Massage therapists who visit offices, events and clients' homes need a chair on which a clothed client can be treated sitting up. The client sits astride and leans forward, with chest, face, forearms and shins supported, so that back, neck and shoulders are free. One therapist carries the chair from the car, opens it, fits it to each client by hand and folds it again, several times a day. Clients differ in build and may get on clumsily, from the side or on one elbow.

It is used indoors on hard floors and carpet. Whatever touches the client must be changeable between clients and washable, and the padding beneath must stand wiping with disinfectant. It needs no power and mates with no other equipment.

| Need | Target or limit |
|---|---|
| Volume | 2,000 a year |
| Factory cost | at most €170 |
| Mass | at most 13 kg |
| Floor space in use, any setting | at most 1,000 x 550 mm |
| Client and therapist's push together | 140 kg |
| Client getting on from the side | 750 N on the seat, 90 mm off centre |
| Leaning on one elbow | 200 N, 110 mm off centre |
| Push on the forehead | 140 N without slipping |
| Hand force to lock the face rest | at most 100 N |
| Seat and forearm rest | at least 3 settings each |
| Face rest height | at least 100 mm of travel |
| Chest rest height | at least 80 mm of travel |
| Padding, at the middle of each rest | at least 35 mm |
| Folding | by hand, no tools |

---

**What the client does to the chair**

I take the brief's 140 kg, or 1,370 N, all on the seat. The brief's other cases get some reserve: 850 N at 100 mm off centre on the seat, 250 N at 130 mm on the forearm shelf and 160 N on the forehead. I add 300 N on the chest pad and 690 N on one shin pad.

**A frame that folds and stays light**

A single upright on folding feet is the simplest idea. But the seat's middle lies about 170 mm behind its support, so the brief's 1,370 N puts about 230 N m into one foot joint that must also fold. I choose an A-frame: a long spine leaning 29°, and a shorter strut leaning 21° the other way, each on a crossbar with two legs. The feet stand 628 mm apart along the chair. The front bar is 460 mm, or 464 mm over its plugs.

The hinge sits 55 mm in front of the spine's centreline, between two welded brackets, so the strut can fold alongside. It closes by 49 of the 50° between the tubes, until it meets the seat's pivot lug.

Two wire tethers stop the A from spreading. With 1,370 N on the seat at its top setting the front feet carry about 220 N. That acts 228 mm from the hinge, against 76 mm for the tethers, so the pair shares about 660 N. They are rated at 5 kN. Hooks under the shin pads drop outside the front crossbar and form a second tie. Lifting the pads frees them for folding.

**Steel tube, because of the cost aim**

With the seat at its top setting the spine sees about 180 N m. Square tube 25 x 2 has a section modulus near 1,230 mm³, which gives about 145 MPa. Aluminium 6082 keeps only about 125 MPa beside a weld, so it would need a larger section and dearer welding. S355 steel has 355 MPa. The mass limit would favour aluminium; the €170 decides for steel.

Strut, crossbars and legs are 25 x 1.5 mm. The spine's thicker wall also leaves a 21 mm bore, in which a 20 mm head post slides with a little under 1 mm of play once it is painted.

The spine's foot sees about 100 N m, or 81 MPa. But the crossbar's thin walls give under it, and with the bare joint I would expect the toe of the weld to yield locally at the first full load. So a 3 mm plate is welded over the joint at the front and another at the back. They raise the section modulus there to about 2,360 mm³, and the stress falls to about 42 MPa.

**Seat and shelf: notches, not clamps**

A seat collar clamped on the spine would have to hold 1,370 × cos 29° = 1,200 N along the tube. It would do so by friction alone, so a knob left slack would let the client drop. Instead, carrier, prop and spine form a triangle, and the prop's 8 mm pin drops into one of four notches at 18 mm pitch. The teeth are undercut by 8°, so load draws the pin in. The shelf uses the same rack, prop and fork plates.

The seat slopes from about 10° to 22°. At the top notch its prop carries about 1,500 N.

Each pivot has a welded boss, 30 mm long, that holds the carriers 2.5 mm off the tube. At the prop a disc spring squeezes them with 660 N. The friction, 660 × 0.2 × 4 mm × 2 faces, is about 1 N m, which keeps the prop aimed at its notch when the pad is lifted.

A client who sits 100 mm off centre twists the seat by 85 N m. Two 3 mm webs alone are weak in twist, so a 30 mm square tube is welded between them. Its shear stress is 85,000 / (2 × 28.5² × 1.5) = 35 MPa. Welded caps keep it square.

**Chest and head slide on the spine**

These two need fine setting and carry little along the tube, so here a clamp is right. A steel hat section and an acetal liner enclose the spine, and a star knob locks them anywhere in 94 mm of travel. A second knob holds the head post, which has 116 mm. At full height 134 mm of post is still in the spine.

**One lever for the face rest**

Height alone doesn't fit a face; the cushion must also lift and tilt. A link and a crank on each side do both, and one cam lever locks all four.

A push of 160 N at up to 220 mm from the cross tube is 35 N m. The coupler's reaction raises the torque between link and crank to about 25 N m a side. At the faces' mean radius of 10.7 mm that is 2.3 kN. Flat faces with friction 0.3 would need nearly 8 kN of clamping. I use 48 radial teeth with flanks at about 48°, which need about 2 kN even without friction. The price is steps of 7.5°. Springs part each pair of faces by 1.1 mm when the lever opens.

**Pads that can be cleaned**

Foam is 41 mm thick on the shelf and shins, 45 on the chest, 48 on the seat and 64 at the face. All but the face cushion sit on 9 or 12 mm plywood. PU leathercloth, 0.8 mm thick, is wiped; cotton slip covers with elastic hems come off for washing.

Whole boards would bring the chair to about 13.1 kg, over the limit. Four 64 mm holes each in the seat and chest boards save 184 g. They lie clear of the straps, the tee nuts and the boards' middles. With 850 N at 100 mm off centre the seat board sees only about 7 MPa.

**How it is made at 2,000 a year**

- Tubes are sawn from stock, drilled in jigs, welded and powder coated. Ends are square, and threads and the pivot bosses' bores are masked.
- Carriers, brackets, hooks, the plates at the spine's foot and the chest slider are laser cut, then bent where needed, with no press tool to pay for. Racks, fork plates and pad straps run to 8,000 a year each and are stamped.
- Hubs, links, cranks, couplers, lever and horseshoe are moulded in PA6-GF30, with draft; pivot holes are drilled or reamed afterwards. Left and right pieces are identical, so each kind needs one mould.
- Boards are routed and foam cores moulded; skins and covers are stretched over them.

Tethers, knobs, feet, plugs, bushes, disc springs, tee nuts, elastic and screws are bought.

**Order of assembly**

1. Weld and coat both frame halves, carriers, props and head post.
2. Press in feet, plugs and bushes; bolt the hinge; fit the tethers.
3. Build the pads: tee nuts, foam, skin, staples, cover.
4. Hang the shin pads, then bolt on the seat and shelf with their props.
5. Close the chest slider round the spine.
6. Press the hubs on the cross tube, thread the lock's pieces on its rod, and fit the cradle and its cushion.
7. Slide in the head post and fit its knob. Try every notch and the fold.

**Check against the brief**

- **Cost:** not costed. Stock steel tube, shared left and right parts and few press tools serve it.
- **Mass:** to be tested. I estimate 12.9 kg, 0.1 kg inside the limit, with 18 litres of foam at 55 kg/m³. Foam at 150 kg/m³ would add 1.7 kg and miss. The longer rear legs that the chair still needs will take about 0.09 kg, nearly all that is left. If the rear frame also needs thicker walls, the chair will miss: 2 mm on the rear crossbar alone adds 0.11 kg. As much must then come off other pieces, such as the shin boards, which have no lightening holes yet.
- **Floor space:** met; 845 x 464 mm as set, and under 1,000 mm long with the face rest reached right out.
- **Hard floors and carpet:** to be tested. The tethers take the spread, but the domed PVC feet must not slide as a client gets on.
- **140 kg:** missed at the seat's rear edge, where the load could tip the chair. In the seat's middle it is to be tested: the spine has ample reserve, but repeated full loads must not crack its plated joint with the rear crossbar.
- **Side entry:** to be tested. The load stays inside the rear legs, which stand 149 mm from the middle.
- **One elbow:** to be tested. This is the thinnest margin: I estimate 340 of 355 MPa at one corner of a shelf carrier with 250 N at 130 mm.
- **Forehead and lever force:** to be tested. I estimate 80 N on the lever to hold 160 N, with little to spare. Pivot play may give 2 mm at the forehead.
- **Settings:** met, four each, though the shelf's lowest slopes about 24° down toward the hands.
- **Face rest travel:** met, 116 mm along the spine, which is 116 × cos 29° = 101 mm in height.
- **Chest travel:** met, 94 mm along the spine and 82 mm in height, but the head post must be raised before the upper part, or the pad meets the hubs.
- **Padding:** met, 41 mm at the thinnest pad's middle.
- **Cleaning:** the slip covers can be changed between clients and washed. That the leathercloth stands disinfectant isn't shown; it has to be tested with the agents therapists use.
- **Folding:** met, within 1° of parallel, by hand.

The miss comes from the seat's rear edge, which overhangs the line where the rear feet touch the floor by about 67 mm, so a client who perches there could tip the chair. Before release the rear legs must reach at least 70 mm farther back, to put the feet under that edge, and a full load there must not tip the chair. With the load in the seat's middle this raises the bending at the spine's foot from about 100 to 165 N m, and nearly doubles it at the legs' own welds, close to the crossbar's ends. With the full load at the rear edge the spine's foot will see about 210 N m. So spine, crossbar and legs have to be worked out again. The model still has the shorter rear legs.

design.py (build123d, millimetres) builds the pieces and their assembly, and ends with product, the parts list, where each made piece names the folder of its shop programs. Its other words: bodies: what moves as one, the first standing still; joins: how the copies of a body hold; joints: a tree, each at 0 in the pose drawn; after: joints that move first; holds_by: the pair that keeps a setting, or hand, or load; stops: copies that meet at the end of a range; loops: pins that close a linkage; springs: their two ends; order: each copy with the way it comes from, and how far; show: about six seconds of the product at work; comes_out: pulls right out; slings: cloth or cord fast to two bodies; seat: steadied by a rider; carries: the load of its use; yearly: how many are made in a year; spec: the ratings, loads, sizes and flows of such a product. Part 1 of 2:

FILE: design.py
"""Folding massage chair: a welded A-frame of square tube with six covered pads. The arm shelf end is the front (-x)."""

import cmath
import functools
import math
from collections import namedtuple

from build123d import *


# Stock
Section = namedtuple("Section", "size wall radius")
TUBE, SPINE_TUBE = Section(25, 1.5, 3), Section(25, 2, 3)
BEAM_TUBE, POST_TUBE, SMALL_TUBE = Section(30, 1.5, 3), Section(20, 2, 3), Section(20, 1.5, 3)
HALF = TUBE.size / 2
BAR, PLATE, SHEET = 5, 3, 2
HOLE_M6, HOLE_M8 = 6.5, 8.5
WASHER_M5, WASHER_M6, PLAY = 1, 1.6, 0.3
HINGE_BUSH, APEX_BUSH, BUSH_FLANGE = (6, 8, 4, 12), (8, 10, 5.5, 15), 1  # bore, seat, length and flange
APEX_CHEEK, CHEEK = HALF + BUSH_FLANGE + PLAY, BEAM_TUBE.size / 2  # middle of a tube to the plates beside it
BOSS_D, BOSS_WALL, BOSS_BORE, BOSS_HOLE, BOSS_LONG = 10, 2, 6.3, 10.2, 2 * CHEEK  # the carriers' free ends spring over it by their coat, 0.07 a side

# Frame; heights run along the tube from the lower end of the legs
STANCE = 628
SPINE_LEAN, STRUT_LEAN = 29, 21
REAR_LEG, REAR_TRACK, REAR_BAR = 150, 298, 346
FRONT_LEG, FRONT_TRACK, FRONT_BAR = 276, 416, 460
FOOT_HEAD, FOOT_ROUND, PLUG_HEAD, PLUG_DEEP = 12, 7, 2, 13
SPINE_TOP, STRUT_TOP = 1000, 666
JOINT_PLATE = [(0, 25, 3), (19, 25, 3), (24, 9, 8), (60, 9, 3)]  # half the outline, from the flat of the rear crossbar up the spine
APEX_AT, APEX_EYE, APEX_WIDE, APEX_GAP = 645, 13.5, 56, 1
TETHER_SPINE, TETHER_STRUT = 654, 468
ROPE, EYE_D, EYE_T, FERRULE_D, FERRULE = 4, 14, 2.5, 6.5, (12, 40)

# Seat and arm shelf
LUG_LONG, LUG_PIVOT = 33, 14.5
SEAT_PIVOT, SEAT_NOTCH, SEAT_REACH = 446, 272, 230
ARM_PIVOT, ARM_NOTCH, ARM_REACH = 597, 402, 79
NOTCHES, PITCH, TOOTH, ROOT, LAND, UNDERCUT, RACK_WIDE = 4, 18, 11, 3.5, 4.5, 8, 18
PIN_D, PIN_HOLE, PIN_LONG = 8, 8.3, 33
PROP_LONG, PROP_HEAD, PROP_HEEL = 204, 18.5, 6  # pivot to fork, and the tube beyond each
FORK_BACK, FORK_PIN, FORK_TIP, FORK_WIDE, FORK_ROUND = 8, 24, 46, 22, 3
FORK_BEND, FORK_SPLAY = 7, 3
SEAT_FORK_DIP, ARM_FORK_DIP = 37, -5
SEAT_BAR, SEAT_NOSE = 22, 26
SEAT_RISE, SEAT_TILT = (67, 73), -7  # front edge of the board, from the carrier's pivot
BEAM_AT, BEAM_LONG, CAP_WIDE, CAP_ROUND, VENT = 25, 100, 28, 2, 4
ARM_BAR, ARM_TAIL, ARM_START = 20, 22, 106
STRAP_LONG, STRAP_ROOT, STRAP_WIDE, STRAP_HOLES, STRAP_ROUND = 100, 60, 20, 76, 5
SEAT_STRAPS, ARM_STRAPS = (70, 175), (50, 140)
SPRING_D, SPRING_T, SPRING_HIGH = 12.5, 0.7, 0.8  # a disc spring as fitted, 1 when free

# Shin pads; x runs from the hinge
SHIN_SPLAY, SHIN_ANKLE_Y, SHIN_OVERHANG = 3.5, 110, 24
STUB_PIVOT, STUB_LONG = 11, 19
CHANNEL_X, CHANNEL_HOLES = (-66, 8), (-54, -26)
CHANNEL_DEEP, CHANNEL_PIVOT, CHANNEL_ROUND = 23.5, 15.5, 6
CHANNEL_IN = SMALL_TUBE.size + 2 * (BUSH_FLANGE + PLAY)
HOOK_Y, HOOK_WIDE, HOOK_FOOT, HOOK_LEG, HOOK_BEND, HOOK_HOLES, HOOK_SET = 135, 30, 68, 18, 82, (31, 54), 10

# Chest slider and head post
SLEEVE_AT, SLEEVE_LONG, SLEEVE_WIDE, SLEEVE_IN, SLEEVE_HOLES, LINER = 840, 112, 76, 26, 54, 4
CHEST_SCREWS = (110, 195)
POST_LONG, POST_KNOB_AT = 250, 960
CRADLE_AT, CLAMP_PLAY = 1031, 0.5
KNOB_D, KNOB_HIGH, KNOB_HUB, KNOB_STUD, NUT_FLATS, PILOT_HOLE = 40, 26, 14, 20, 14, 10.5

# Face cradle: a link and a crank at each end of the cross tube; one cam locks them all by face teeth
HUB_D, HUB_LONG, HUB_END, HUB_WALL, HUB_BOSS, HUB_PLAY = 31, 17, 60, 4, 1.2, 0.8
RIB_D, RIB_AT, RIB_DRAFT, RIB_TIGHT, LEAD_IN = 3, 5, 0.5, 0.09, 1.3  # the tube's powder coat makes the ribs 0.14 tighter
NYLON, DISC_D, ARM_D, END_D, DRAFT = 4, 25, 28, 17, 1
TEETH, TOOTH_HIGH, PARTED = 48, 0.9, 1.1  # each pair of toothed faces parts this far
POCKET_D, POCKET, COIL_D, COIL_WIRE, COIL_TURNS, COIL_FREE = 18, 3.2, 8.5, 0.8, 3, 11
ROD_BORE, CORED_HOLE, PIVOT_HOLE, CRANK_HOLE, LINK_HOLE = 6.3, 5.3, 6.05, 6.1, 8.1  # the pivots are reamed
TIP_RELIEF = 1.5  # leaves a short land, on which an arm rocks and slides as the teeth part
SHOULDER_D, LINK_SHOULDER, COUPLER_SHOULDER, END_PLAY = 6, 10, 12, 0.1  # ISO 7379
LINK_SLEEVE = 6, 8, 6  # bore, outside and length; it holds the screw's head off the rail, and the link slides on it
RAIL_ROOT, RAIL_DRAFT = 4, 0.5
CRANK_Y = HUB_END + HUB_BOSS + POCKET
LINK_Y = CRANK_Y + NYLON + PARTED + PLAY + RAIL_ROOT
RAIL_Y, COUPLER_Y, STACK_Y = LINK_Y - RAIL_ROOT / 2, CRANK_Y - NYLON - PLAY, LINK_Y + 2 * NYLON
LINK, CRANK, COUPLER = 72, 38, 51
TOOTH_STEP, LINK_TEETH, CRANK_TEETH = 360 / TEETH, 18, 25  # the arms' settings, counted from the hubs
RAIL_HIGH, RAIL_PIN = 38, (-40, 21)
BOW_AT, BOW_DEEP = 76, 18  # the rails meet in a half circle under the forehead
RAIL = [(-72, RAIL_HIGH, 0), (-49, 13, 10), (-8, -11, 12), (12, -11, 30), (68, -3, 10), (93, RAIL_HIGH - BOW_DEEP, 20), (160, RAIL_HIGH - BOW_DEEP, 0), (160, RAIL_HIGH, 0)]
HORSESHOE = [(216, 53, 50), (20, 53, 16), (20, 86, 22), (78, 120, 110), (207, 120, 115), (286, 58, 100)]
HORSESHOE_T, FACE_BACK = 3, -103
TAPE, TAPE_AT = (120, 25, 3), (148, 86)
CAM_R, CAM_THROW, CAM_OVER = 11, 3.2, 10
LEVER_LONG, LEVER_WIDE, LEVER_FORK, LEVER_WALL, LEVER_SWING = 70, 17, 8, 4, 15
BARREL_D, BARREL_HOLE, BARREL_LONG, ROD_D, ROD_LONG, ROD_THREADS = 10, 10.2, 16, 6, 192, (12, 16)

# Pads: half the outline as (x, y, corner radius); height; board; edge rounding (in, down); crown and its middle; dish; the cover's seam
THICK_PLY, THIN_PLY, SKIN = 12, 9, 0.8  # birch plywood and leathercloth
Pad = namedtuple("Pad", "half high board edge crown middle dish seam", defaults=(0, 0, 0, 0))
SEAT = Pad(((0, 183, 95), (175, 183, 132), (262, 70, 175)), 60, THICK_PLY, (28, 20), 4, 128)
ARM = Pad(((0, 172, 92), (174, 172, 114), (243, 60, 175)), 50, THIN_PLY, (28, 20), 4, 120)
CHEST = Pad(((0, 122, 58), (150, 114, 450), (305, 122, 60)), 54, THIN_PLY, (36, 26), 4, 115, 26)
SHIN = Pad(((0, 92, 42), (502, 62, 40)), 53, THICK_PLY, (18, 16), 3, 235)
FACE = Pad(((205, 44, 42), (104, 44, 90), (50, 7, 54), (0, 7, 28), (0, 60, 58), (64, 134, 116), (212, 134, 126), (299, 65, 108)), 65, SKIN, (25, 23), seam=1.2)
CLOTH, WRAP, TEE_HOLE = 1, 15, 8
LIGHT_HOLE, SEAT_LIGHT, CHEST_LIGHT = 64, ((55, 95), (186, 84)), ((55, 65), (250, 65))  # holes that save mass, on both sides of the middle
ELASTIC, STAPLE_IN, STAPLE_PITCH, STAPLE_SUNK = (6, 0.8), 9, 50, 0.3
GATHER, GATHER_PITCH = 3.5, 22


def polar(length, angle):
    return cmath.rect(length, math.radians(angle))


def angle_of(v):
    return math.degrees(cmath.phase(v))


def lean(at, angle=0):
    """A place in the side view: at is x + zj, and the angle lifts its X."""
    return Pos(at.real, 0, at.imag) * Rot(0, -angle, 0)


def elbow(start, end, first, second):
    """The corner of a triangle with sides first and second, to the left of start-end."""
    span = abs(end - start)
    return start + polar(first, angle_of(end - start) + math.degrees(math.acos((first**2 + span**2 - second**2) / (2 * first * span))))


def foot_height(tilt):
    return FOOT_ROUND + (FOOT_HEAD - FOOT_ROUND) * math.cos(math.radians(tilt)) + (HALF - FOOT_ROUND) * math.sin(math.radians(tilt))


def propped(frame, pivot, notch, reach, dip):
    """Places of a carrier, its prop and the prop's fork, with the pin in the notch at that height."""
    pin, pin_on_prop = complex(HALF + ROOT + PIN_D / 2, notch), -1j * PROP_LONG - polar(FORK_PIN, dip)
    top = elbow(pivot, pin, reach, abs(pin_on_prop))
    prop = frame * lean(top, angle_of((pin - top) / pin_on_prop))
    return frame * lean(pivot, angle_of(top - pivot)), prop, prop * lean(-1j * PROP_LONG, 180 + dip)


def local(frame, place):
    p = (frame.inverse() * place).position
    return complex(p.X, p.Z)


# Each frame half has Z up its tubes and X outward
ABOUT = Rot(0, 0, 180)
REAR = lean(complex(STANCE / 2, foot_height(SPINE_LEAN)), SPINE_LEAN)
FRONT = ABOUT * lean(complex(STANCE / 2, foot_height(STRUT_LEAN)), STRUT_LEAN)
SPINE_FOOT, STRUT_FOOT = REAR_LEG + TUBE.size, FRONT_LEG + TUBE.size
APEX = FRONT * Pos(0, 0, APEX_AT)
APEX_REACH, APEX_ON_SPINE = -local(REAR, APEX).real - HALF, local(REAR, APEX).imag
SEAT_CARRIER, SEAT_PROP, SEAT_FORK = propped(REAR, complex(-HALF - LUG_PIVOT, SEAT_PIVOT), SEAT_NOTCH, SEAT_REACH, SEAT_FORK_DIP)
ARM_CARRIER, ARM_PROP, ARM_FORK = propped(FRONT, complex(HALF + LUG_PIVOT, ARM_PIVOT), ARM_NOTCH, ARM_REACH, ARM_FORK_DIP)
SEAT_PAD = SEAT_CARRIER * lean(complex(*SEAT_RISE), SEAT_TILT)
ARM_PAD = ARM_CARRIER * Pos(ARM_START, 0, ARM_BAR / 2 + PLATE)
SLEEVE = REAR * Pos(0, 0, SLEEVE_AT)
CHEST_PAD = SLEEVE * lean(complex(HALF + LINER, sum(CHEST_SCREWS) / 2), -90)
CHEST_KNOB = SLEEVE * lean(complex(-HALF - KNOB_STUD), 90)
POST_KNOB = REAR * lean(complex(CLAMP_PLAY - POST_TUBE.size / 2 - KNOB_STUD, POST_KNOB_AT), 90)
TETHER_ENDS = REAR * Pos(0, 0, TETHER_SPINE), FRONT * Pos(0, 0, TETHER_STRUT)
TETHER_SPAN = local(Pos(), TETHER_ENDS[1]) - local(Pos(), TETHER_ENDS[0])
TETHER = lean(local(Pos(), TETHER_ENDS[0]), angle_of(TETHER_SPAN))

# The shin pads slope so that their hooks lie on the rounded front corner of the front crossbar
SHIN_HINGE = REAR * Pos(0, 0, SPINE_FOOT + STUB_PIVOT)
SHIN_SPAN = local(Pos(), SHIN_HINGE) - local(Pos(), FRONT * Pos(HALF - TUBE.radius, 0, STRUT_FOOT - TUBE.radius))
SHIN_SKEW = math.asin((CHANNEL_PIVOT - PLATE - TUBE.radius) / abs(SHIN_SPAN))
SHINS = lean(local(Pos(), SHIN_HINGE), angle_of(SHIN_SPAN) + math.degrees(SHIN_SKEW)) * Pos(0, 0, CHANNEL_PIVOT)
HOOK_X = -abs(SHIN_SPAN) * math.cos(SHIN_SKEW) - PLAY
SHIN_SCREWS = [(x, SHIN_ANKLE_Y) for x in CHANNEL_HOLES] + [(HOOK_X + x, HOOK_Y) for x in HOOK_HOLES]

# The cradle's places have X forward
POST = REAR * Pos(CLAMP_PLAY, 0, CRADLE_AT)
HUB = Pos(POST.position) * ABOUT
LINK_TIP, CRANK_TIP = (polar(length, 180 - SPINE_LEAN - teeth * TOOTH_STEP) for length, teeth in ((LINK, LINK_TEETH), (CRANK, CRANK_TEETH)))
COUPLER_TOP = elbow(CRANK_TIP, LINK_TIP, COUPLER, math.hypot(*RAIL_PIN))
CRADLE = HUB * lean(LINK_TIP, angle_of((COUPLER_TOP - LINK_TIP) / complex(*RAIL_PIN)))
FACE_PAD = CRADLE * Pos(FACE_BACK, 0, RAIL_HIGH + HORSESHOE_T + TAPE[2])
CAM_MIDDLE = polar(CAM_THROW, -90 - CAM_OVER)
CAM_SHUT = CAM_R - CAM_MIDDLE.imag
LEVER = Pos(POST.position) * Pos(0, -STACK_Y - CAM_SHUT, 0) * Rot(90, 0, 0) * Rot(0, 0, -90 - LEVER_SWING)
BASE = (Align.CENTER, Align.CENTER, Align.MIN)
HANGING = (Align.CENTER, Align.CENTER, Align.MAX)


def outline(corners):
    """A face from corners (x, y, radius)."""
    with BuildSketch() as sketch:
        with BuildLine():
            FilletPolyline([c[:2] for c in corners], radius=[c[2] for c in corners], close=True)
        make_face()
    face = sketch.face()
    return face if face.normal_at().Z > 0 else -face


def both_sides(half):
    return [*half, *[(x, -y, r) for x, y, r in reversed(half)]]


def plate(corners, holes=(), thick=PLATE):
    """A flat piece on z = 0, with holes (x, y, diameter)."""
    with BuildPart() as part:
        with BuildSketch():
            add(outline(corners))
            for x, y, d in holes:
                with Locations((x, y)):
                    Circle(d / 2, mode=Mode.SUBTRACT)
        extrude(amount=thick)
    return part.part


def oblong(x0, x1, y0, y1, radius):
    return [(x0, y0, radius), (x1, y0, radius), (x1, y1, radius), (x0, y1, radius)]


def bent_strip(foot, leg, angle, wide, radius):
    """Its foot lies under z = 0 and its leg is bent down; x = 0 is the middle of the bend's radius."""
    middle, down = -2j * PLATE, polar(1, 180 + angle)
    corner = lambda r: middle + complex(-r * math.tan(math.radians(angle / 2)), r)
    tip = lambda r: middle + down * complex(leg, -r)
    points = [(foot, 0), (corner(2 * PLATE), 2 * PLATE), (tip(2 * PLATE), 0), (tip(PLATE), 0), (corner(PLATE), PLATE), (foot - 1j * PLATE, 0)]
    with BuildPart() as strip:
        with BuildSketch(Plane.XZ):
            add(outline([(p.real, p.imag, r) for p, r in points]))
        extrude(amount=wide / 2, both=True)
        fillet([e for e in strip.edges() if abs(e.length - PLATE) < 0.01], radius)
    return strip.part


def tube(section, length, holes=()):
    """Square tube up from z = 0, with holes (height, diameter) right through along y."""
    size, wall, radius = section
    with BuildPart() as part:
        with BuildSketch():
            RectangleRounded(size, size, radius)
            RectangleRounded(size - 2 * wall, size - 2 * wall, radius - wall, mode=Mode.SUBTRACT)
        extrude(amount=length)
        for z, d in holes:
            with Locations(Plane.XZ * Pos(0, z)):
                Hole(d / 2)
    return part.part


def ring(outside, bore, thick):
    with BuildPart() as part:
        Cylinder(outside / 2, thick, align=BASE)
        Hole(bore / 2)
    return part.part


# Frame

TUBES = {  # section, length, cross holes
    "rear_leg": (TUBE, REAR_LEG, []),
    "front_leg": (TUBE, FRONT_LEG, []),
    "rear_crossbar": (TUBE, REAR_BAR, []),
    "front_crossbar": (TUBE, FRONT_BAR, []),
    "spine": (SPINE_TUBE, SPINE_TOP - SPINE_FOOT, [(TETHER_SPINE - SPINE_FOOT, HOLE_M6)]),
    "strut": (TUBE, STRUT_TOP - STRUT_FOOT, [(TETHER_STRUT - STRUT_FOOT, HOLE_M6), (APEX_AT - STRUT_FOOT, APEX_BUSH[1])]),
    "pivot_lug": (TUBE, LUG_LONG, [(LUG_PIVOT, BOSS_HOLE)]),
    "hinge_stub": (SMALL_TUBE, STUB_LONG, [(STUB_PIVOT, HINGE_BUSH[1])]),
    "prop": (TUBE, PROP_HEEL + PROP_LONG + PROP_HEAD, [(PROP_HEEL + PROP_LONG, BOSS_HOLE)]),
    "seat_beam": (BEAM_TUBE, BEAM_LONG, []),
    "head_post": (POST_TUBE, POST_LONG, []),
    "cross_tube": (SMALL_TUBE, 2 * (HUB_END - HUB_WALL), []),
}


def make_rear_leg():
    return tube(*TUBES["rear_leg"])


def make_front_leg():
    return tube(*TUBES["front_leg"])


def make_rear_crossbar():
    return tube(*TUBES["rear_crossbar"])


def make_front_crossbar():
    return tube(*TUBES["front_crossbar"])


def make_spine():
    with BuildPart() as spine:
        add(tube(*TUBES["spine"]))
        with BuildSketch(Plane.YZ):
            with Locations((0, POST_KNOB_AT - SPINE_FOOT)):
                Circle(PILOT_HOLE / 2)  # locates the DIN 929 M8 weld nut of the head post's knob
        extrude(amount=-HALF, mode=Mode.SUBTRACT)
    return spine.part


def make_joint_plate():
    """Welded over the joint of spine and rear crossbar, front and back, it relieves the toe of their weld"""
    return plate(both_sides(JOINT_PLATE))


def make_strut():
    return tube(*TUBES["strut"])


def make_pivot_lug():
    return tube(*TUBES["pivot_lug"])


def make_pivot_boss():
    """Welded through a lug or prop: it carries the bolt and keeps the carriers off the tube"""
    return ring(BOSS_D, BOSS_BORE, BOSS_LONG)


def make_hinge_stub():
    return tube(*TUBES["hinge_stub"])


def flange(inside, deep, thick):
    """Corners of a bent leg: the back on x = 0, the leg toward +x at y = inside, the inner radius one thickness."""
    return [(0, inside + thick, 2 * thick), (deep, inside + thick, 0), (deep, inside, 0), (thick, inside, thick)]


APEX_LEG = [(4 * PLATE, APEX_WIDE / 2, 6), (APEX_REACH + APEX_EYE, 12, 12)]


def make_apex_bracket():
    """One of two angles that fork the strut."""
    with BuildPart() as bracket:
        with BuildSketch():
            add(outline([(0, APEX_GAP / 2, 0), *flange(APEX_CHEEK, APEX_REACH + 2 * APEX_EYE, PLATE), (PLATE, APEX_GAP / 2, 0)]))
        extrude(amount=APEX_WIDE, both=True)
        with BuildSketch(Plane.XZ):
            add(outline(both_sides([(0, APEX_WIDE / 2, 0), *APEX_LEG])))
            with Locations((APEX_REACH, 0)):
                Circle(HOLE_M8 / 2, mode=Mode.SUBTRACT)
        extrude(amount=2 * APEX_CHEEK, both=True, mode=Mode.INTERSECT)
    return bracket.part


def rack_outline():
    """Y runs up the tube from the lowest notch; each tooth is undercut, so that load draws the pin in."""
    seat = ROOT + PIN_D / 2
    face = lambda x: -PIN_D / 2 / math.cos(math.radians(UNDERCUT)) + (x - seat) * math.tan(math.radians(UNDERCUT))
    low, top = face(TOOTH) - 2 * LAND, face(TOOTH) + NOTCHES * PITCH
    corners = [(0, top, 0), (0, low, 0), (TOOTH, low + LAND - 1, 1.5)]
    for y in range(0, NOTCHES * PITCH, PITCH):
        corners += [(TOOTH, y + face(TOOTH), 1.5), (ROOT, y + face(ROOT), 3), (ROOT, y + 2.5, 3), (TOOTH, y + PITCH + face(TOOTH) - LAND, 1.5)]
    return [*corners, (TOOTH, top, 1.5)]


def make_rack():
    return plate(rack_outline())


# Seat and arm shelf


def make_seat_carrier():
    """A bar from the pivot to the prop; the web above it lifts the seat"""
    y = SEAT_BAR / 2
    front, rear = (complex(*SEAT_RISE) + complex(x, -PLATE) * polar(1, SEAT_TILT) for x in (BEAM_AT - 8, SEAT_STRAPS[1] + STRAP_ROOT / 2))
    edge = [(-SEAT_NOSE, -y, 3), (SEAT_REACH + 15, -y, 10), (rear.real, rear.imag, 3), (front.real, front.imag, 5), (0, y, 10), (-SEAT_NOSE, y, 3)]
    return plate(edge, [(0, 0, HOLE_M6), (SEAT_REACH, 0, HOLE_M6)])


def make_seat_beam():
    """Welded between the carriers, it takes the twist of a client who sits off centre"""
    return tube(*TUBES["seat_beam"])


def make_beam_cap():
    """Welded on each end of the beam, it keeps the tube square under that twist; the hole vents the hollow"""
    half = CAP_WIDE / 2
    return plate(oblong(-half, half, -half, half, CAP_ROUND), [(0, 0, VENT)], SHEET)


def make_arm_carrier():
    """It tapers under the shelf"""
    y, end = ARM_BAR / 2, ARM_START + ARM_STRAPS[1] + STRAP_ROOT / 2
    edge = [(-ARM_TAIL, -y, 3), (ARM_START + ARM_STRAPS[0], -y, 100), (end, 0, 3), (end, y, 3), (-ARM_TAIL, y, 3)]
    return plate(edge, [(0, 0, HOLE_M6), (ARM_REACH, 0, HOLE_M6)], BAR)


# A strap is widest where it is welded to the carriers
STRAP_SIDE = [(STRAP_ROOT / 2, CHEEK + BAR + PLATE, STRAP_ROUND), (STRAP_WIDE / 2, STRAP_LONG / 2, STRAP_ROUND)]
STRAP = both_sides([*STRAP_SIDE, *[(-x, y, r) for x, y, r in reversed(STRAP_SIDE)]]), [(0, y * STRAP_HOLES / 2, HOLE_M6) for y in (-1, 1)]


def make_pad_strap():
    return plate(*STRAP)

def make_prop():
    return tube(*TUBES["prop"])


def make_fork_plate():
    """It lies on the prop, and its prong is bent out to clear the frame's tube."""
    splayed = (FORK_PIN - FORK_BEND) * math.tan(math.radians(FORK_SPLAY))
    with BuildPart() as fork:
        with Locations(lean(complex(FORK_BEND), 180)):
            add(bent_strip(FORK_BACK + FORK_BEND, FORK_TIP - FORK_BEND, FORK_SPLAY, FORK_WIDE, FORK_ROUND))
        with Locations(lean(complex(FORK_PIN, splayed + PLATE / 2), FORK_SPLAY)):
            Hole(PIN_HOLE / 2)
    return fork.part


def make_prop_pin():
    with BuildPart() as pin:
        Cylinder(PIN_D / 2, PIN_LONG)
    return pin.part


# Chest slider

SLEEVE_SCREWS = [(x - sum(CHEST_SCREWS) / 2, y * SLEEVE_HOLES / 2) for x in CHEST_SCREWS for y in (-1, 1)]

def make_chest_sleeve():
    """A hat section that goes over the spine from the front; x = 0 is the face of its flanges"""
    inside, edge = SLEEVE_IN / 2, SLEEVE_WIDE / 2
    half = [(-SLEEVE_IN - SHEET, inside + SHEET, 2 * SHEET), (-SHEET, inside + SHEET, SHEET), (-SHEET, edge, 0), (0, edge, 0), (0, inside, 2 * SHEET), (-SLEEVE_IN, inside, SHEET)]
    with BuildPart() as sleeve:
        with BuildSketch():
            add(outline(both_sides(half)))
        extrude(amount=SLEEVE_LONG / 2, both=True)
        fillet([e for e in sleeve.edges().filter_by(Axis.X) if abs(e.length - SHEET) < 0.01], STRAP_ROUND)
        with Locations(Plane.YZ):
            Hole(PILOT_HOLE / 2)  # locates the DIN 929 M8 weld nut
            with Locations(*[(y, z) for z, y in SLEEVE_SCREWS]):
                Hole(HOLE_M6 / 2)
    return sleeve.part


def make_chest_liner():
    """It closes the sleeve and slides on the spine"""
    return plate(oblong(-SLEEVE_LONG / 2, SLEEVE_LONG / 2, -SLEEVE_WIDE / 2, SLEEVE_WIDE / 2, STRAP_ROUND), [(x, y, HOLE_M6) for x, y in SLEEVE_SCREWS], LINER)


# Shin pad fittings; z = 0 lies against the board


def make_hinge_channel():
    with BuildPart() as hinge:
        with BuildSketch(Plane.YZ.offset(CHANNEL_X[0])):
            add(outline(both_sides(flange(CHANNEL_IN / 2, CHANNEL_DEEP, SHEET))), rotation=-90)
        extrude(amount=CHANNEL_X[1] - CHANNEL_X[0])
        fillet(hinge.edges().filter_by(Axis.Y).group_by(Axis.Z)[0], CHANNEL_ROUND)
        with Locations(*[(x, 0) for x in CHANNEL_HOLES]):
            Hole(HOLE_M6 / 2)
        with Locations(Plane.XZ * Pos(0, -CHANNEL_PIVOT)):
            Hole(HOLE_M6 / 2)
    return hinge.part


def hook_slots():
    """They let the hook be set against the crossbar once the tethers are taut."""
    with BuildSketch() as slots:
        with Locations(*[(x, 0) for x in HOOK_HOLES]):
            SlotCenterToCenter(HOOK_SET, HOLE_M6)
    return slots.sketch


def make_hook():
    with BuildPart() as hook:
        add(bent_strip(HOOK_FOOT, HOOK_LEG, HOOK_BEND, HOOK_WIDE, STRAP_ROUND))
        extrude(hook_slots(), -PLATE, mode=Mode.SUBTRACT)
    return hook.part


def make_shin_bar():
    end = HOOK_Y + HOOK_WIDE / 2
    return plate(oblong(-STRAP_WIDE / 2, STRAP_WIDE / 2, -end, end, STRAP_ROUND), [(0, y * HOOK_Y, HOLE_M6) for y in (-1, 1)])


# Face cradle


def make_head_post():
    return tube(*TUBES["head_post"])


def make_cross_tube():
    return tube(*TUBES["cross_tube"])


def toothed(body, *faces):
    """Adds Hirth teeth round a spring's pocket; a face is the place of its pitch plane, and the height of its boss."""
    rise, half = TOOTH_HIGH / DISC_D, math.radians(TOOTH_STEP / 2)
    with BuildPart() as groove:
        for r in (POCKET_D / 3, ARM_D / 2):
            with BuildSketch(Plane.YZ.offset(r)):
                Polygon((0, -rise * r), (2 * half * r, 3 * rise * r), (-2 * half * r, 3 * rise * r), align=None)
        loft()
    with BuildPart() as part:
        add(body)
        for place, boss in faces:
            with Locations(place * Pos(0, 0, -boss)):
                Cylinder(DISC_D / 2, boss + 0.4 * TOOTH_HIGH, align=BASE)
            with Locations(place * Pos(0, 0, -POCKET)):
                Cylinder(POCKET_D / 2, 2 * POCKET, align=BASE, mode=Mode.SUBTRACT)
            with Locations(place), PolarLocations(0, TEETH):
                add(groove.part, mode=Mode.SUBTRACT)
        Hole(ROD_BORE / 2)
    return part.part


INNER_TEETH = Pos(0, 0, -POCKET) * Rot(180, 0, TOOTH_STEP / 2), POCKET


def make_hub():
    """A cap pressed on the square cross tube, which eight crush ribs grip; z = 0 is its mouth."""
    floor, rib_y = HUB_LONG - HUB_WALL, (SMALL_TUBE.size - RIB_TIGHT + RIB_D) / 2
    with BuildPart() as hub:
        with BuildSketch():
            Circle(HUB_D / 2)
        extrude(amount=HUB_LONG, taper=DRAFT)
        fillet(hub.edges().sort_by(Axis.Z)[-1], 1.5)
        with BuildSketch():
            RectangleRounded(SMALL_TUBE.size + HUB_PLAY, SMALL_TUBE.size + HUB_PLAY, SMALL_TUBE.radius)
        extrude(amount=floor, taper=0.6, mode=Mode.SUBTRACT)
        with BuildSketch(Plane.XY.offset(floor)):
            with PolarLocations(0, 4), Locations((-RIB_AT, rib_y), (RIB_AT, rib_y)):
                Circle(RIB_D / 2)
        extrude(amount=LEAD_IN - floor, taper=RIB_DRAFT)
        with Locations((0, 0, floor)):
            Cone(ROD_BORE / 2 + LEAD_IN, ROD_BORE / 2, LEAD_IN, align=BASE, mode=Mode.SUBTRACT)  # leads the rod in
    return toothed(hub.part, (Pos(0, 0, HUB_LONG + HUB_BOSS), HUB_BOSS))


def lever_arm(length, big, small, bore, tip_hole, relief=0):
    """A moulded arm between two round ends, on z = 0; relief is the diameter of a recess round the tip's hole."""
    slope = math.asin((big - small) / 2 / length)
    side = lambda x, d, way: (x + d / 2 * math.sin(slope), way * d / 2 * math.cos(slope))
    with BuildPart() as arm:
        with BuildSketch():
            with BuildLine():
                ThreePointArc(side(0, big, 1), (-big / 2, 0), side(0, big, -1))
                Line(side(0, big, -1), side(length, small, -1))
                ThreePointArc(side(length, small, -1), (length + small / 2, 0), side(length, small, 1))
                Line(side(length, small, 1), side(0, big, 1))
            make_face()
        extrude(amount=NYLON, taper=DRAFT)
        fillet(arm.edges().group_by(Axis.Z)[-1], 1)
        Hole(bore / 2)
        with Locations((length, 0, NYLON)):
            Hole(tip_hole / 2)
            if relief:
                Hole(relief / 2, TIP_RELIEF)
    return arm.part


def make_link(hole=LINK_HOLE):
    return toothed(lever_arm(LINK, ARM_D, END_D + 4, ROD_BORE, hole, LINK_HOLE + 2 * PLAY), INNER_TEETH)


def make_crank(hole=CRANK_HOLE):
    pitch_plane = LINK_Y - POCKET - CRANK_Y
    return toothed(lever_arm(CRANK, ARM_D, END_D, ROD_BORE, hole, CRANK_HOLE + 2 * PLAY), INNER_TEETH, (Pos(0, 0, pitch_plane), pitch_plane - NYLON))


COUPLER_HIGH = LINK_Y - RAIL_ROOT - COUPLER_Y
COUPLER_RECESS = 10.6, LINK_Y - COUPLER_SHOULDER + END_PLAY - COUPLER_Y


def make_coupler(hole=PIVOT_HOLE):
    """Its boss reaches past the crank to the rail, and a washer lies in the recess behind it"""
    with BuildPart() as coupler:
        add(lever_arm(COUPLER, END_D, END_D, hole, hole))
        with BuildSketch(Plane.XY.offset(NYLON)):
            with Locations((COUPLER, 0)):
                Circle(6.5)
        extrude(amount=COUPLER_HIGH - NYLON, taper=DRAFT)
        with Locations(Pos(COUPLER, 0) * Rot(180, 0, 0)):
            CounterBoreHole(hole / 2, COUPLER_RECESS[0] / 2, COUPLER_RECESS[1])
    return coupler.part


def make_cradle_plate(drilled=True):
    """The horseshoe with its two rails, which run on round the bow; the origin lies on the links' pivot."""
    with BuildPart() as cradle:
        for wide, draft, mode in ((2 * RAIL_Y + RAIL_ROOT, RAIL_DRAFT, Mode.ADD), (2 * RAIL_Y - RAIL_ROOT, -RAIL_DRAFT, Mode.SUBTRACT)):
            with BuildSketch(Plane.XY.offset(RAIL_HIGH)):
                SlotCenterToCenter(2 * BOW_AT, wide)
            extrude(amount=-1.5 * RAIL_HIGH, taper=draft, mode=mode)
        with BuildSketch(Plane.XZ):
            add(outline(RAIL))
        extrude(amount=STACK_Y, both=True, mode=Mode.INTERSECT)
        with BuildSketch(Plane.XY.offset(RAIL_HIGH + HORSESHOE_T)):
            with Locations((FACE_BACK, 0)):
                add(outline(both_sides(HORSESHOE)))
        extrude(amount=-HORSESHOE_T)
        if drilled:
            with Locations(Plane.XZ), Locations((0, 0), RAIL_PIN):
                Hole(PIVOT_HOLE / 2)
    return cradle.part


def make_release_spring():
    """A coil that rides on the rod and parts two toothed faces"""
    return ring(COIL_D, COIL_D - 2 * COIL_WIRE, 2 * POCKET)


def make_thrust_washer():
    return ring(DISC_D, ROD_BORE, NYLON)


LEVER_BACK = [(-CAM_R + CAM_MIDDLE.real, CAM_R + CAM_MIDDLE.imag, CAM_R - 0.1), (12, CAM_R + CAM_MIDDLE.imag, 40), (LEVER_LONG + 2, 2, 0)]


def lever_room():
    """The hollow of the lever: under its back, and right through between the two cams."""
    floor = -CAM_SHUT - 1
    with BuildPart() as room:
        with BuildSketch(Plane.XY.offset(floor)):
            add(outline(oblong(-2 * CAM_R, LEVER_LONG - 4, -LEVER_FORK / 2, LEVER_FORK / 2, 3.5)))
        extrude(amount=2 * CAM_SHUT, taper=1)
        with BuildSketch(Plane.XZ):
            under = [(x, z - LEVER_WALL) for x, z, _ in LEVER_BACK]
            Polygon((-2 * CAM_R, floor), (under[2][0], floor), under[2], under[1], (-1, under[0][1]), (-1.3, CAM_R), (-2 * CAM_R, CAM_R), align=None)
        extrude(amount=LEVER_WIDE, both=True, mode=Mode.INTERSECT)
    return room.part


def make_cam_lever(drilled=True):
    """Shut, with the pin along y and the washer below; the flat heel stops it just past centre."""
    with BuildPart() as lever:
        with BuildSketch(Plane.XY.offset(CAM_MIDDLE.imag)):
            add(outline(oblong(-3 * CAM_R, LEVER_LONG, -LEVER_WIDE / 2, LEVER_WIDE / 2, LEVER_WIDE / 2 - 0.5)))
        extrude(amount=CAM_R + 1, both=True, taper=1)
        with BuildSketch(Plane.XZ):
            add(outline([*LEVER_BACK, (LEVER_LONG + 2, -5, 0), (22, -7, 20), (8, -CAM_SHUT, 4), (LEVER_BACK[0][0], -CAM_SHUT, CAM_R - 0.1)]))
        extrude(amount=LEVER_WIDE, both=True, mode=Mode.INTERSECT)
        add(lever_room(), mode=Mode.SUBTRACT)
        if drilled:
            with Locations(Plane.XZ):
                Hole(BARREL_HOLE / 2)
    return lever.part


def make_locking_rod():
    """Threaded M6 at both ends: one is set in the barrel nut with threadlocker, and a locknut on the other sets the cam"""
    with BuildPart() as rod:
        Cylinder(ROD_D / 2, ROD_LONG, align=HANGING)
        chamfer(rod.edges().filter_by(GeomType.CIRCLE), 0.5)
    return rod.part


# Pads; z = 0 is the underside of the board


@functools.cache
def rim(pad):
    """Points round a pad with the way outward at each, four to a gather."""
    wire = outline(both_sides(pad.half)).outer_wire()
    count = 4 * round(wire.length / GATHER_PITCH)
    points = [wire @ (k / count) for k in range(count)]
    up = Vector(0, 0, sum(a.cross(b).Z for a, b in zip(points, points[1:]))).normalized()
    return [(p, (wire % (k / count)).cross(up)) for k, p in enumerate(points)]


def contour(pad, out, z, gather=0, size=1, lift=0):
    """The pad's section at height z: set out from its outline, gathered, drawn toward the crown's middle, dished and lifted."""
    points, middle = [], Vector(pad.middle, 0)
    for k, (p, way) in enumerate(rim(pad)):
        turn = 2 * math.pi * k / len(rim(pad))
        fold = (1 + math.sin(k * math.pi / 2 + 1.5 * math.sin(7 * turn) + z / 25 * math.sin(4 * turn))) * (0.35 + 0.15 * math.sin(5 * turn))
        p = middle + (p + way * (out + gather * fold) - middle) * size
        along = (p.X - pad.middle) / (pad.half[-1][0] - pad.middle) if size > 0.1 else 0
        points.append(p + Vector(0, 0, z + lift + pad.dish * along**2 * max(z - pad.board, 0) / (pad.high - pad.board)))
    return Wire([Edge.make_spline(points, periodic=True, parameters=list(range(len(points) + 1)))])


def shoulder(pad):
    return pad.high - pad.crown - pad.edge[1]


def lofted(sections):
    return Shell.make_loft(sections).faces()


def dome(pad, skin):
    """The faces of the rounded edge and the crown, skin outside the foam."""
    wide, deep = pad.edge
    rows = [(-1 - wide + (wide + skin) * math.cos(a), shoulder(pad) + deep * math.sin(a), skin * math.sin(a)) for a in map(math.radians, (0, 21, 42, 63, 84))]
    sections = [contour(pad, out, z, lift=lift) for out, z, lift in rows]
    faces, (out, z, lift) = lofted(sections), rows[-1]
    if pad.crown:
        sections = [contour(pad, out, z + pad.crown * (1 - f**2), size=f, lift=lift) for f in (1, 0.82, 0.64, 0.46, 0.28, 0.1)]
        faces += lofted(sections)
    return [*faces, Face(sections[-1])]


def skirt(pad, cloth):
    """The faces of a cover's gathered side band, of the seam above it, and of its hem, which is drawn under the pad."""
    out, low, top = SKIN + cloth, 2 - cloth / 2, shoulder(pad) - 2 * pad.seam
    hem = [contour(pad, SKIN + cloth / 2, -out, GATHER / 2), contour(pad, out + 1, low, GATHER)]
    rows = (0, 1), (0.25, 0.93), (0.5, 0.66), (0.75, 0.25), (1, 0)  # share of the height, and of the gathers' depth
    band = [contour(pad, out + 1 - (2 - pad.seam) * f * f, low + (top - low) * f, GATHER * g + pad.seam * f) for f, g in rows]
    seam = lofted([band[-1], contour(pad, out - 1, shoulder(pad))]) if pad.seam else []
    return [*lofted(hem), *lofted(band), *seam, Face(hem[0], [contour(pad, -WRAP, -out)])]


def cover(pad):
    edge = lofted([contour(pad, -WRAP, -z) for z in (SKIN, SKIN + CLOTH)])
    with BuildPart() as cloth:
        add(Solid(Shell([*edge, *skirt(pad, 0), *dome(pad, SKIN), *skirt(pad, CLOTH), *dome(pad, SKIN + CLOTH)])))
    return cloth.part


def elastic(pad):
    """Sewn stretched into a cover's hem, it draws the hem in under the pad"""
    with BuildPart() as band:
        extrude(Face(contour(pad, ELASTIC[0] - WRAP, -SKIN - CLOTH), [contour(pad, -WRAP, -SKIN - CLOTH)]), ELASTIC[1], dir=(0, 0, -1))
    return band.part


def wrapping(pad, out):
    """The faces of a skin: over the foam, down the board's edge and in under it."""
    side = [contour(pad, out, -out), contour(pad, out, pad.board), contour(pad, out - 1, shoulder(pad))]
    return [Face(side[0], [contour(pad, -WRAP, -out)]), *lofted(side[:2]), *lofted(side[1:]), *dome(pad, out)]


def skin(pad):
    """Wipe-clean PU leathercloth under the slip cover"""
    edge = lofted([contour(pad, -WRAP, -z) for z in (0, SKIN)])
    with BuildPart() as cloth:
        add(Solid(Shell([*edge, *wrapping(pad, 0), *wrapping(pad, SKIN)])))
    return cloth.part


@functools.cache
def staples(pad):
    """Their places round the underside of a board."""
    wire = contour(pad, -STAPLE_IN, STAPLE_SUNK - SKIN)
    count = round(wire.length / STAPLE_PITCH)
    return [Plane(wire @ (k / count), x_dir=wire % (k / count), z_dir=(0, 0, -1)).location for k in range(count)]


def foam(pad):
    side = [contour(pad, 0, pad.board), contour(pad, -1, shoulder(pad))]
    with BuildPart() as core:
        add(Solid(Shell([Face(side[0]), *lofted(side), *dome(pad, 0)])))
    return core.part


def strap_holes(straps, apart=STRAP_HOLES):
    return [(x, y * apart / 2) for x in straps for y in (-1, 1)]


def board(pad, holes, place=Pos(), light=()):
    with BuildPart() as wood:
        with BuildSketch():
            add(place * outline(both_sides(pad.half)))
            for at in holes:
                with Locations(at):
                    Circle(TEE_HOLE / 2, mode=Mode.SUBTRACT)
            for x, y in light:
                with Locations((x, -y), (x, y)):
                    Circle(LIGHT_HOLE / 2, mode=Mode.SUBTRACT)
        extrude(amount=pad.board)
    return wood.part


def shin_place(side):
    return Pos(SHIN_OVERHANG, side * SHIN_ANKLE_Y) * Rot(0, 0, -side * SHIN_SPLAY) * Pos(-SHIN.half[-1][0], 0)


def make_seat_board():
    return board(SEAT, strap_holes(SEAT_STRAPS), light=SEAT_LIGHT)


def make_arm_board():
    return board(ARM, strap_holes(ARM_STRAPS))


def make_chest_board():
    return board(CHEST, strap_holes(CHEST_SCREWS, SLEEVE_HOLES), light=CHEST_LIGHT)


def make_shin_board():
    """Turned over for the other side."""
    return board(SHIN, SHIN_SCREWS, shin_place(1))


def make_face_base():
    """The leathercloth bottom of the face cushion"""
    return board(FACE, [])


def make_seat_foam():
    return foam(SEAT)


def make_arm_foam():
    return foam(ARM)


def make_chest_foam():
    return foam(CHEST)


def make_shin_foam():
    return foam(SHIN)


def make_face_foam():
    return foam(FACE)


def make_seat_skin():
    return skin(SEAT)


def make_arm_skin():
    return skin(ARM)


def make_chest_skin():
    return skin(CHEST)


def make_shin_skin():
    return skin(SHIN)


def make_face_skin():
    return skin(FACE)


def make_seat_cover():
    return cover(SEAT)


def make_arm_cover():
    return cover(ARM)


def make_chest_cover():
    return cover(CHEST)


def make_shin_cover():
    return cover(SHIN)


def make_face_cover():
    return cover(FACE)


# Bought parts


def tube_end(head, edge):
    """A ribbed insert, its ribs bent to the bore; the tube runs down from z = 0."""
    size, wall, radius = TUBE
    bore = size - 2 * wall
    with BuildPart() as plug:
        Box(size, size, head, align=BASE)
        fillet(plug.edges().group_by(Axis.Z)[-1], edge)
        with BuildSketch():
            RectangleRounded(size, size, radius)
        extrude(amount=head, mode=Mode.INTERSECT)
        Box(bore - 2.4, bore - 2.4, PLUG_DEEP, align=HANGING)
        with BuildSketch(*[Plane.XY.offset(-z) for z in (4, 8, 12)]):
            RectangleRounded(bore, bore, radius - wall)
        extrude(amount=0.9)
        Box(bore - 5.6, bore - 5.6, PLUG_DEEP, align=HANGING, mode=Mode.SUBTRACT)
    return plug.part


def make_foot():
    return tube_end(FOOT_HEAD, FOOT_ROUND)


def make_tube_plug():
    return tube_end(PLUG_HEAD, 1)


def make_link_sleeve():
    bore, outside, length = LINK_SLEEVE
    return ring(outside, bore + 0.03, length)


def flanged_bush(bore, seat, length, flange_d):
    """The flange lies on z = 0."""
    with BuildPart() as bush:
        Cylinder(flange_d / 2, BUSH_FLANGE, align=BASE)
        Cylinder(seat / 2, length - BUSH_FLANGE, align=HANGING)
        chamfer(bush.edges().sort_by(Axis.Z)[0], 0.3)
        Hole((bore + 0.06) / 2)
    return bush.part


def make_disc_spring():
    """DIN 2093 A 12.5."""
    with BuildPart() as disc:
        with BuildSketch(Plane.XZ):
            Polygon((SPRING_D / 2, 0), (SPRING_D / 2, SPRING_T), (3.1, SPRING_HIGH), (3.1, SPRING_HIGH - SPRING_T), align=None)
        revolve(axis=Axis.Z)
    return disc.part


def shoulder_screw(length):
    """ISO 7379, M5; the shoulder ends on z = 0."""
    with BuildPart() as screw:
        with Locations((0, 0, length)):
            Cylinder(5, 4.5, align=BASE)
        chamfer(screw.edges().sort_by(Axis.Z)[-1], 0.4)
        Cylinder(SHOULDER_D / 2, length, align=BASE)
        Cylinder(2.5, 9.5, align=HANGING)
        with BuildSketch(Plane.XY.offset(length + 4.5)):
            RegularPolygon(1.5, 6, major_radius=False)
        extrude(amount=-2.4, mode=Mode.SUBTRACT)
    return screw.part


def button_screw(d, length):
    """ISO 7380."""
    head, high, key = {6: (10.5, 3.3, 4), 8: (14, 4.4, 5)}[d]
    with BuildPart() as screw:
        with BuildSketch(Plane.XZ):
            with BuildLine():
                Polyline((0.35 * d, high), (0, high), (0, -length), (d / 2 - 0.6, -length), (d / 2, 0.6 - length), (d / 2, 0), (head / 2, 0), (head / 2, 0.15 * high))
                RadiusArc((head / 2, 0.15 * high), (0.35 * d, high), -0.6 * head)
            make_face()
        revolve(axis=Axis.Z)
        with BuildSketch(Plane.XY.offset(high)):
            RegularPolygon(key / 2, 6, major_radius=False)
        extrude(amount=-0.6 * high, mode=Mode.SUBTRACT)
    return screw.part


def hex_nut(d, flats, high, collar=0):
    """With a collar for the nylon ring, ISO 7040."""
    with BuildPart() as nut:
        with BuildSketch():
            RegularPolygon(flats / 2, 6, major_radius=False)
        extrude(amount=high)
        if collar:
            Cylinder(0.47 * flats, high + collar, align=BASE)
            chamfer(nut.edges().sort_by(Axis.Z)[-1], 0.07 * flats)
        Hole(d / 2)
    return nut.part


def make_weld_nut():
    """DIN 929 M8."""
    with BuildPart() as nut:
        add(hex_nut(8, NUT_FLATS, 5.6))
        Cylinder(10.4 / 2, 0.9, align=HANGING)
        Hole(8 / 2)
    return nut.part

def make_tee_nut():
    """M6 x 9, its flange on z = 0; the four prongs that bite into the wood are left out"""
    with BuildPart() as nut:
        Cylinder(19 / 2, 1.3, align=BASE)
        Cylinder(7.7 / 2, 7.7, align=HANGING)
        Hole(6 / 2)
    return nut.part


def make_knob():
    """DIN 6336 star grip."""
    with BuildPart() as knob:
        with BuildSketch(Plane.XY.offset(KNOB_HIGH / 2)) as star:
            Circle(KNOB_D / 2)
            with PolarLocations(0.56 * KNOB_D, 7):
                Circle(0.15 * KNOB_D, mode=Mode.SUBTRACT)
            fillet(star.vertices(), 0.06 * KNOB_D)
        extrude(amount=KNOB_HIGH / 2)
        fillet(knob.edges().group_by(Axis.Z)[-1], 1.5)
        Cylinder(KNOB_HUB / 2, KNOB_HIGH / 2, align=BASE)
        Cylinder(4.5, 15, align=BASE, mode=Mode.SUBTRACT)
    return knob.part


def make_knob_stud():
    with BuildPart() as stud:
        Cylinder(4.5, 15, align=BASE)
        Cylinder(4, KNOB_STUD, align=HANGING)
        chamfer(stud.edges().sort_by(Axis.Z)[0], 0.75)
    return stud.part


def make_barrel_nut():
    with BuildPart() as barrel:
        Cylinder(BARREL_D / 2, BARREL_LONG, rotation=(90, 0, 0))
        Hole(ROD_D / 2)
    return barrel.part

def make_tether_eye():
    with BuildPart() as eye:
        with BuildSketch():
            Circle(EYE_D / 2)
            Rectangle(FERRULE[0] + 2, FERRULE_D - 1.5, align=(Align.MIN, Align.CENTER))
            Circle(HOLE_M6 / 2, mode=Mode.SUBTRACT)
        extrude(amount=EYE_T)
        with BuildSketch(Plane.YZ.offset(FERRULE[0])):
            with Locations((0, FERRULE_D / 2 + PLAY)):
                Circle(FERRULE_D / 2)
        extrude(amount=FERRULE[1] - FERRULE[0])
        with Locations(Plane.YZ.offset(FERRULE[1]) * Pos(0, FERRULE_D / 2 + PLAY)):
            Hole(ROPE / 2, FERRULE[1] / 2)
    return eye.part


def make_tether_rope():
    with BuildPart() as rope:
        with Locations((abs(TETHER_SPAN) / 2, 0, FERRULE_D / 2 + PLAY)):
            Cylinder(ROPE / 2, abs(TETHER_SPAN) - FERRULE[1], rotation=(0, 90, 0))
    return rope.part


def make_staple():
    """Type 80/6; the underside of its crown lies on z = 0."""
    with BuildPart() as staple:
        with Locations((0, 0, 0.65)):
            Box(12.8, 0.95, 6, align=HANGING)
        Box(11.5, 0.95, 6, align=HANGING, mode=Mode.SUBTRACT)
    return staple.part


def make_tape():
    """The hook strip and the loop strip as one"""
    with BuildPart() as tape:
        Box(*TAPE, align=HANGING)
    return tape.part


# Assembly

SIDES = (-1, 1)


def outward(place, y):
    """At y beside a place, with Z pointing away from the middle."""
    return place * Pos(0, y, 0) * Rot(-math.copysign(90, y), 0, 0)


def across(place, y):
    """The same on an axis through that place; -y is the near side."""
    return outward(Pos(place.position), y)


def pair(place, inside, thick=PLATE):
    """Two flat pieces that stand on edge, their inner faces at inside."""
    return [place * Pos(0, y, 0) * Rot(90, 0, 0) for y in (-inside, inside + thick)]


UPSIDE_DOWN = Rot(180, 0, 0)
HALVES = (REAR, REAR_LEG, REAR_TRACK, REAR_BAR), (FRONT, FRONT_LEG, FRONT_TRACK, FRONT_BAR)
STRAPPED = (SEAT_PAD, SEAT_STRAPS), (ARM_PAD, ARM_STRAPS)
STAPLED = (SEAT_PAD, SEAT), (ARM_PAD, ARM), (CHEST_PAD, CHEST), *[(SHINS * shin_place(s), SHIN) for s in SIDES]
LUGS = REAR * lean(complex(-HALF, SEAT_PIVOT), 90), FRONT * lean(complex(HALF, ARM_PIVOT), -90)
BEAM = SEAT_PAD * lean(complex(BEAM_AT, -PLATE - BEAM_TUBE.size / 2), -90)
PIVOTS = SEAT_CARRIER, SEAT_PROP, ARM_CARRIER, ARM_PROP
PAD_HOLES = [[pad * Pos(x, y) for x, y in strap_holes(straps)] for pad, straps in STRAPPED]
CHEST_HOLES = [CHEST_PAD * Pos(x, y) for x, y in strap_holes(CHEST_SCREWS, SLEEVE_HOLES)]
SHIN_HOLES = [SHINS * Pos(x, s * y) for s in SIDES for x, y in SHIN_SCREWS]
CRANK_PIN, COUPLER_PIN = HUB * lean(CRANK_TIP), HUB * lean(COUPLER_TOP)
SHOULDER_ENDS = (CRADLE, LINK_Y + NYLON + 2 * PARTED - LINK_SHOULDER), (CRANK_PIN, COUPLER_Y - END_PLAY), (COUPLER_PIN, LINK_Y - COUPLER_SHOULDER)  # the nuts are run home on them
EYE_TOP = HALF + EYE_T

if __name__ == "__main__":
    rear_leg, front_leg, foot, plug, boss = make_rear_leg(), make_front_leg(), make_foot(), make_tube_plug(), make_pivot_boss()
    lug, stub, rack, strap, prop, fork, pin = make_pivot_lug(), make_hinge_stub(), make_rack(), make_pad_strap(), make_prop(), make_fork_plate(), make_prop_pin()
    bracket, seat_carrier, arm_carrier, hinge, hook = make_apex_bracket(), make_seat_carrier(), make_arm_carrier(), make_hinge_channel(), make_hook()
    joint_plate = make_joint_plate()
    shin_board, shin_foam, shin_skin, shin_cover, shin_elastic = make_shin_board(), make_shin_foam(), make_shin_skin(), make_shin_cover(), elastic(SHIN)
    hub, link, crank, coupler, spring, thrust = make_hub(), make_link(), make_crank(), make_coupler(), make_release_spring(), make_thrust_washer()
    eye, rope, tape, tee_nut, staple = make_tether_eye(), make_tether_rope(), make_tape(), make_tee_nut(), make_staple()
    weld_nut, knob, stud, disc, beam_cap, link_sleeve = make_weld_nut(), make_knob(), make_knob_stud(), make_disc_spring(), make_beam_cap(), make_link_sleeve()
    shelf_bolt, pivot_bolt, hinge_bolt, bar_screw, pad_screw, short_screw = (button_screw(6, length) for length in (50, 45, 35, 20, 16, 12))
    link_screw, coupler_screw, hinge_bush, apex_bush = shoulder_screw(LINK_SHOULDER), shoulder_screw(COUPLER_SHOULDER), flanged_bush(*HINGE_BUSH), flanged_bush(*APEX_BUSH)
    nut_m5, nut_m6, washer_m5, washer_m6 = hex_nut(5, 8, 4.7, 1.5), hex_nut(6, 10, 5.2, 1.8), ring(10, 5.3, WASHER_M5), ring(12, 6.4, WASHER_M6)
    assembly = Compound(children=[
        outward(REAR * Pos(0, 0, REAR_LEG + HALF), REAR_BAR / 2) * UPSIDE_DOWN * make_rear_crossbar(),  # Rear crossbar-1
        outward(FRONT * Pos(0, 0, FRONT_LEG + HALF), FRONT_BAR / 2) * UPSIDE_DOWN * make_front_crossbar(),  # Front crossbar-1
        *[REAR * Pos(0, s * REAR_TRACK / 2) * rear_leg for s in SIDES],  # Rear leg
        *[FRONT * Pos(0, s * FRONT_TRACK / 2) * front_leg for s in SIDES],  # Front leg
        REAR * Pos(0, 0, SPINE_FOOT) * make_spine(),  # Spine-1
        *[REAR * turn * lean(complex(-HALF, REAR_LEG + TUBE.radius), 90) * joint_plate for turn in (Pos(), ABOUT)],  # Joint plate
        FRONT * Pos(0, 0, STRUT_FOOT) * make_strut(),  # Strut-1
        *[REAR * Pos(-HALF, 0, APEX_ON_SPINE) * ABOUT * turn * bracket for turn in (Pos(), UPSIDE_DOWN)],  # Apex bracket
        *[at * lug for at in LUGS],  # Pivot lug
        *[across(at, BOSS_LONG / 2) * UPSIDE_DOWN * boss for at in PIVOTS],  # Pivot boss
        *[REAR * Pos(0, s * SHIN_ANKLE_Y, SPINE_FOOT) * stub for s in SIDES],  # Hinge stub
        *[at * rack for at in pair(REAR * Pos(HALF, 0, SEAT_NOTCH), RACK_WIDE / 2 - PLATE)],  # Rack
        *[at * rack for at in pair(FRONT * Pos(HALF, 0, ARM_NOTCH - (NOTCHES - 1) * PITCH), RACK_WIDE / 2 - PLATE)],  # Rack
        *[half * Pos(0, s * track / 2) * UPSIDE_DOWN * foot for half, _, track, _ in HALVES for s in SIDES],  # Foot
        *[outward(half * Pos(0, 0, leg + HALF), s * bar / 2) * plug for half, leg, _, bar in HALVES for s in SIDES],  # Tube plug
        FRONT * Pos(0, 0, STRUT_TOP) * plug,  # Tube plug-5
        *[at * Pos(0, 0, LUG_LONG) * plug for at in LUGS],  # Tube plug
        *[outward(TETHER * end, s * HALF) * eye for end in (Pos(), Pos(abs(TETHER_SPAN), 0) * Rot(0, 180, 0)) for s in SIDES],  # Tether eye
        *[outward(TETHER, s * HALF) * rope for s in SIDES],  # Tether rope
        *[at * seat_carrier for at in pair(SEAT_CARRIER, CHEEK)],  # Seat carrier
        BEAM * make_seat_beam(),  # Seat beam-1
        *[BEAM * end * beam_cap for end in (UPSIDE_DOWN, Pos(0, 0, BEAM_LONG))],  # Beam cap
        *[at * arm_carrier for at in pair(ARM_CARRIER, CHEEK, BAR)],  # Arm carrier
        *[pad * Pos(x, 0, -PLATE) * strap for pad, straps in STRAPPED for x in straps],  # Pad strap
        *[at * Pos(0, 0, -PROP_LONG - PROP_HEEL) * prop for at in (SEAT_PROP, ARM_PROP)],  # Prop
        *[at * end * plug for at in (SEAT_PROP, ARM_PROP) for end in (Pos(0, 0, -PROP_LONG - PROP_HEEL) * UPSIDE_DOWN, Pos(0, 0, PROP_HEAD))],  # Tube plug
        *[outward(at, s * HALF) * fork for at in (SEAT_FORK, ARM_FORK) for s in SIDES],  # Fork plate
        *[at * Pos(FORK_PIN, 0) * Rot(90, 0, 0) * pin for at in (SEAT_FORK, ARM_FORK)],  # Prop pin
        SLEEVE * Pos(HALF, 0) * make_chest_sleeve(),  # Chest sleeve-1
        SLEEVE * lean(complex(HALF), -90) * make_chest_liner(),  # Chest liner-1
        SLEEVE * lean(complex(HALF - SLEEVE_IN - SHEET), 90) * weld_nut,  # Weld nut-1
        REAR * lean(complex(-HALF, POST_KNOB_AT), 90) * Rot(0, 0, 90) * weld_nut,  # Weld nut-2
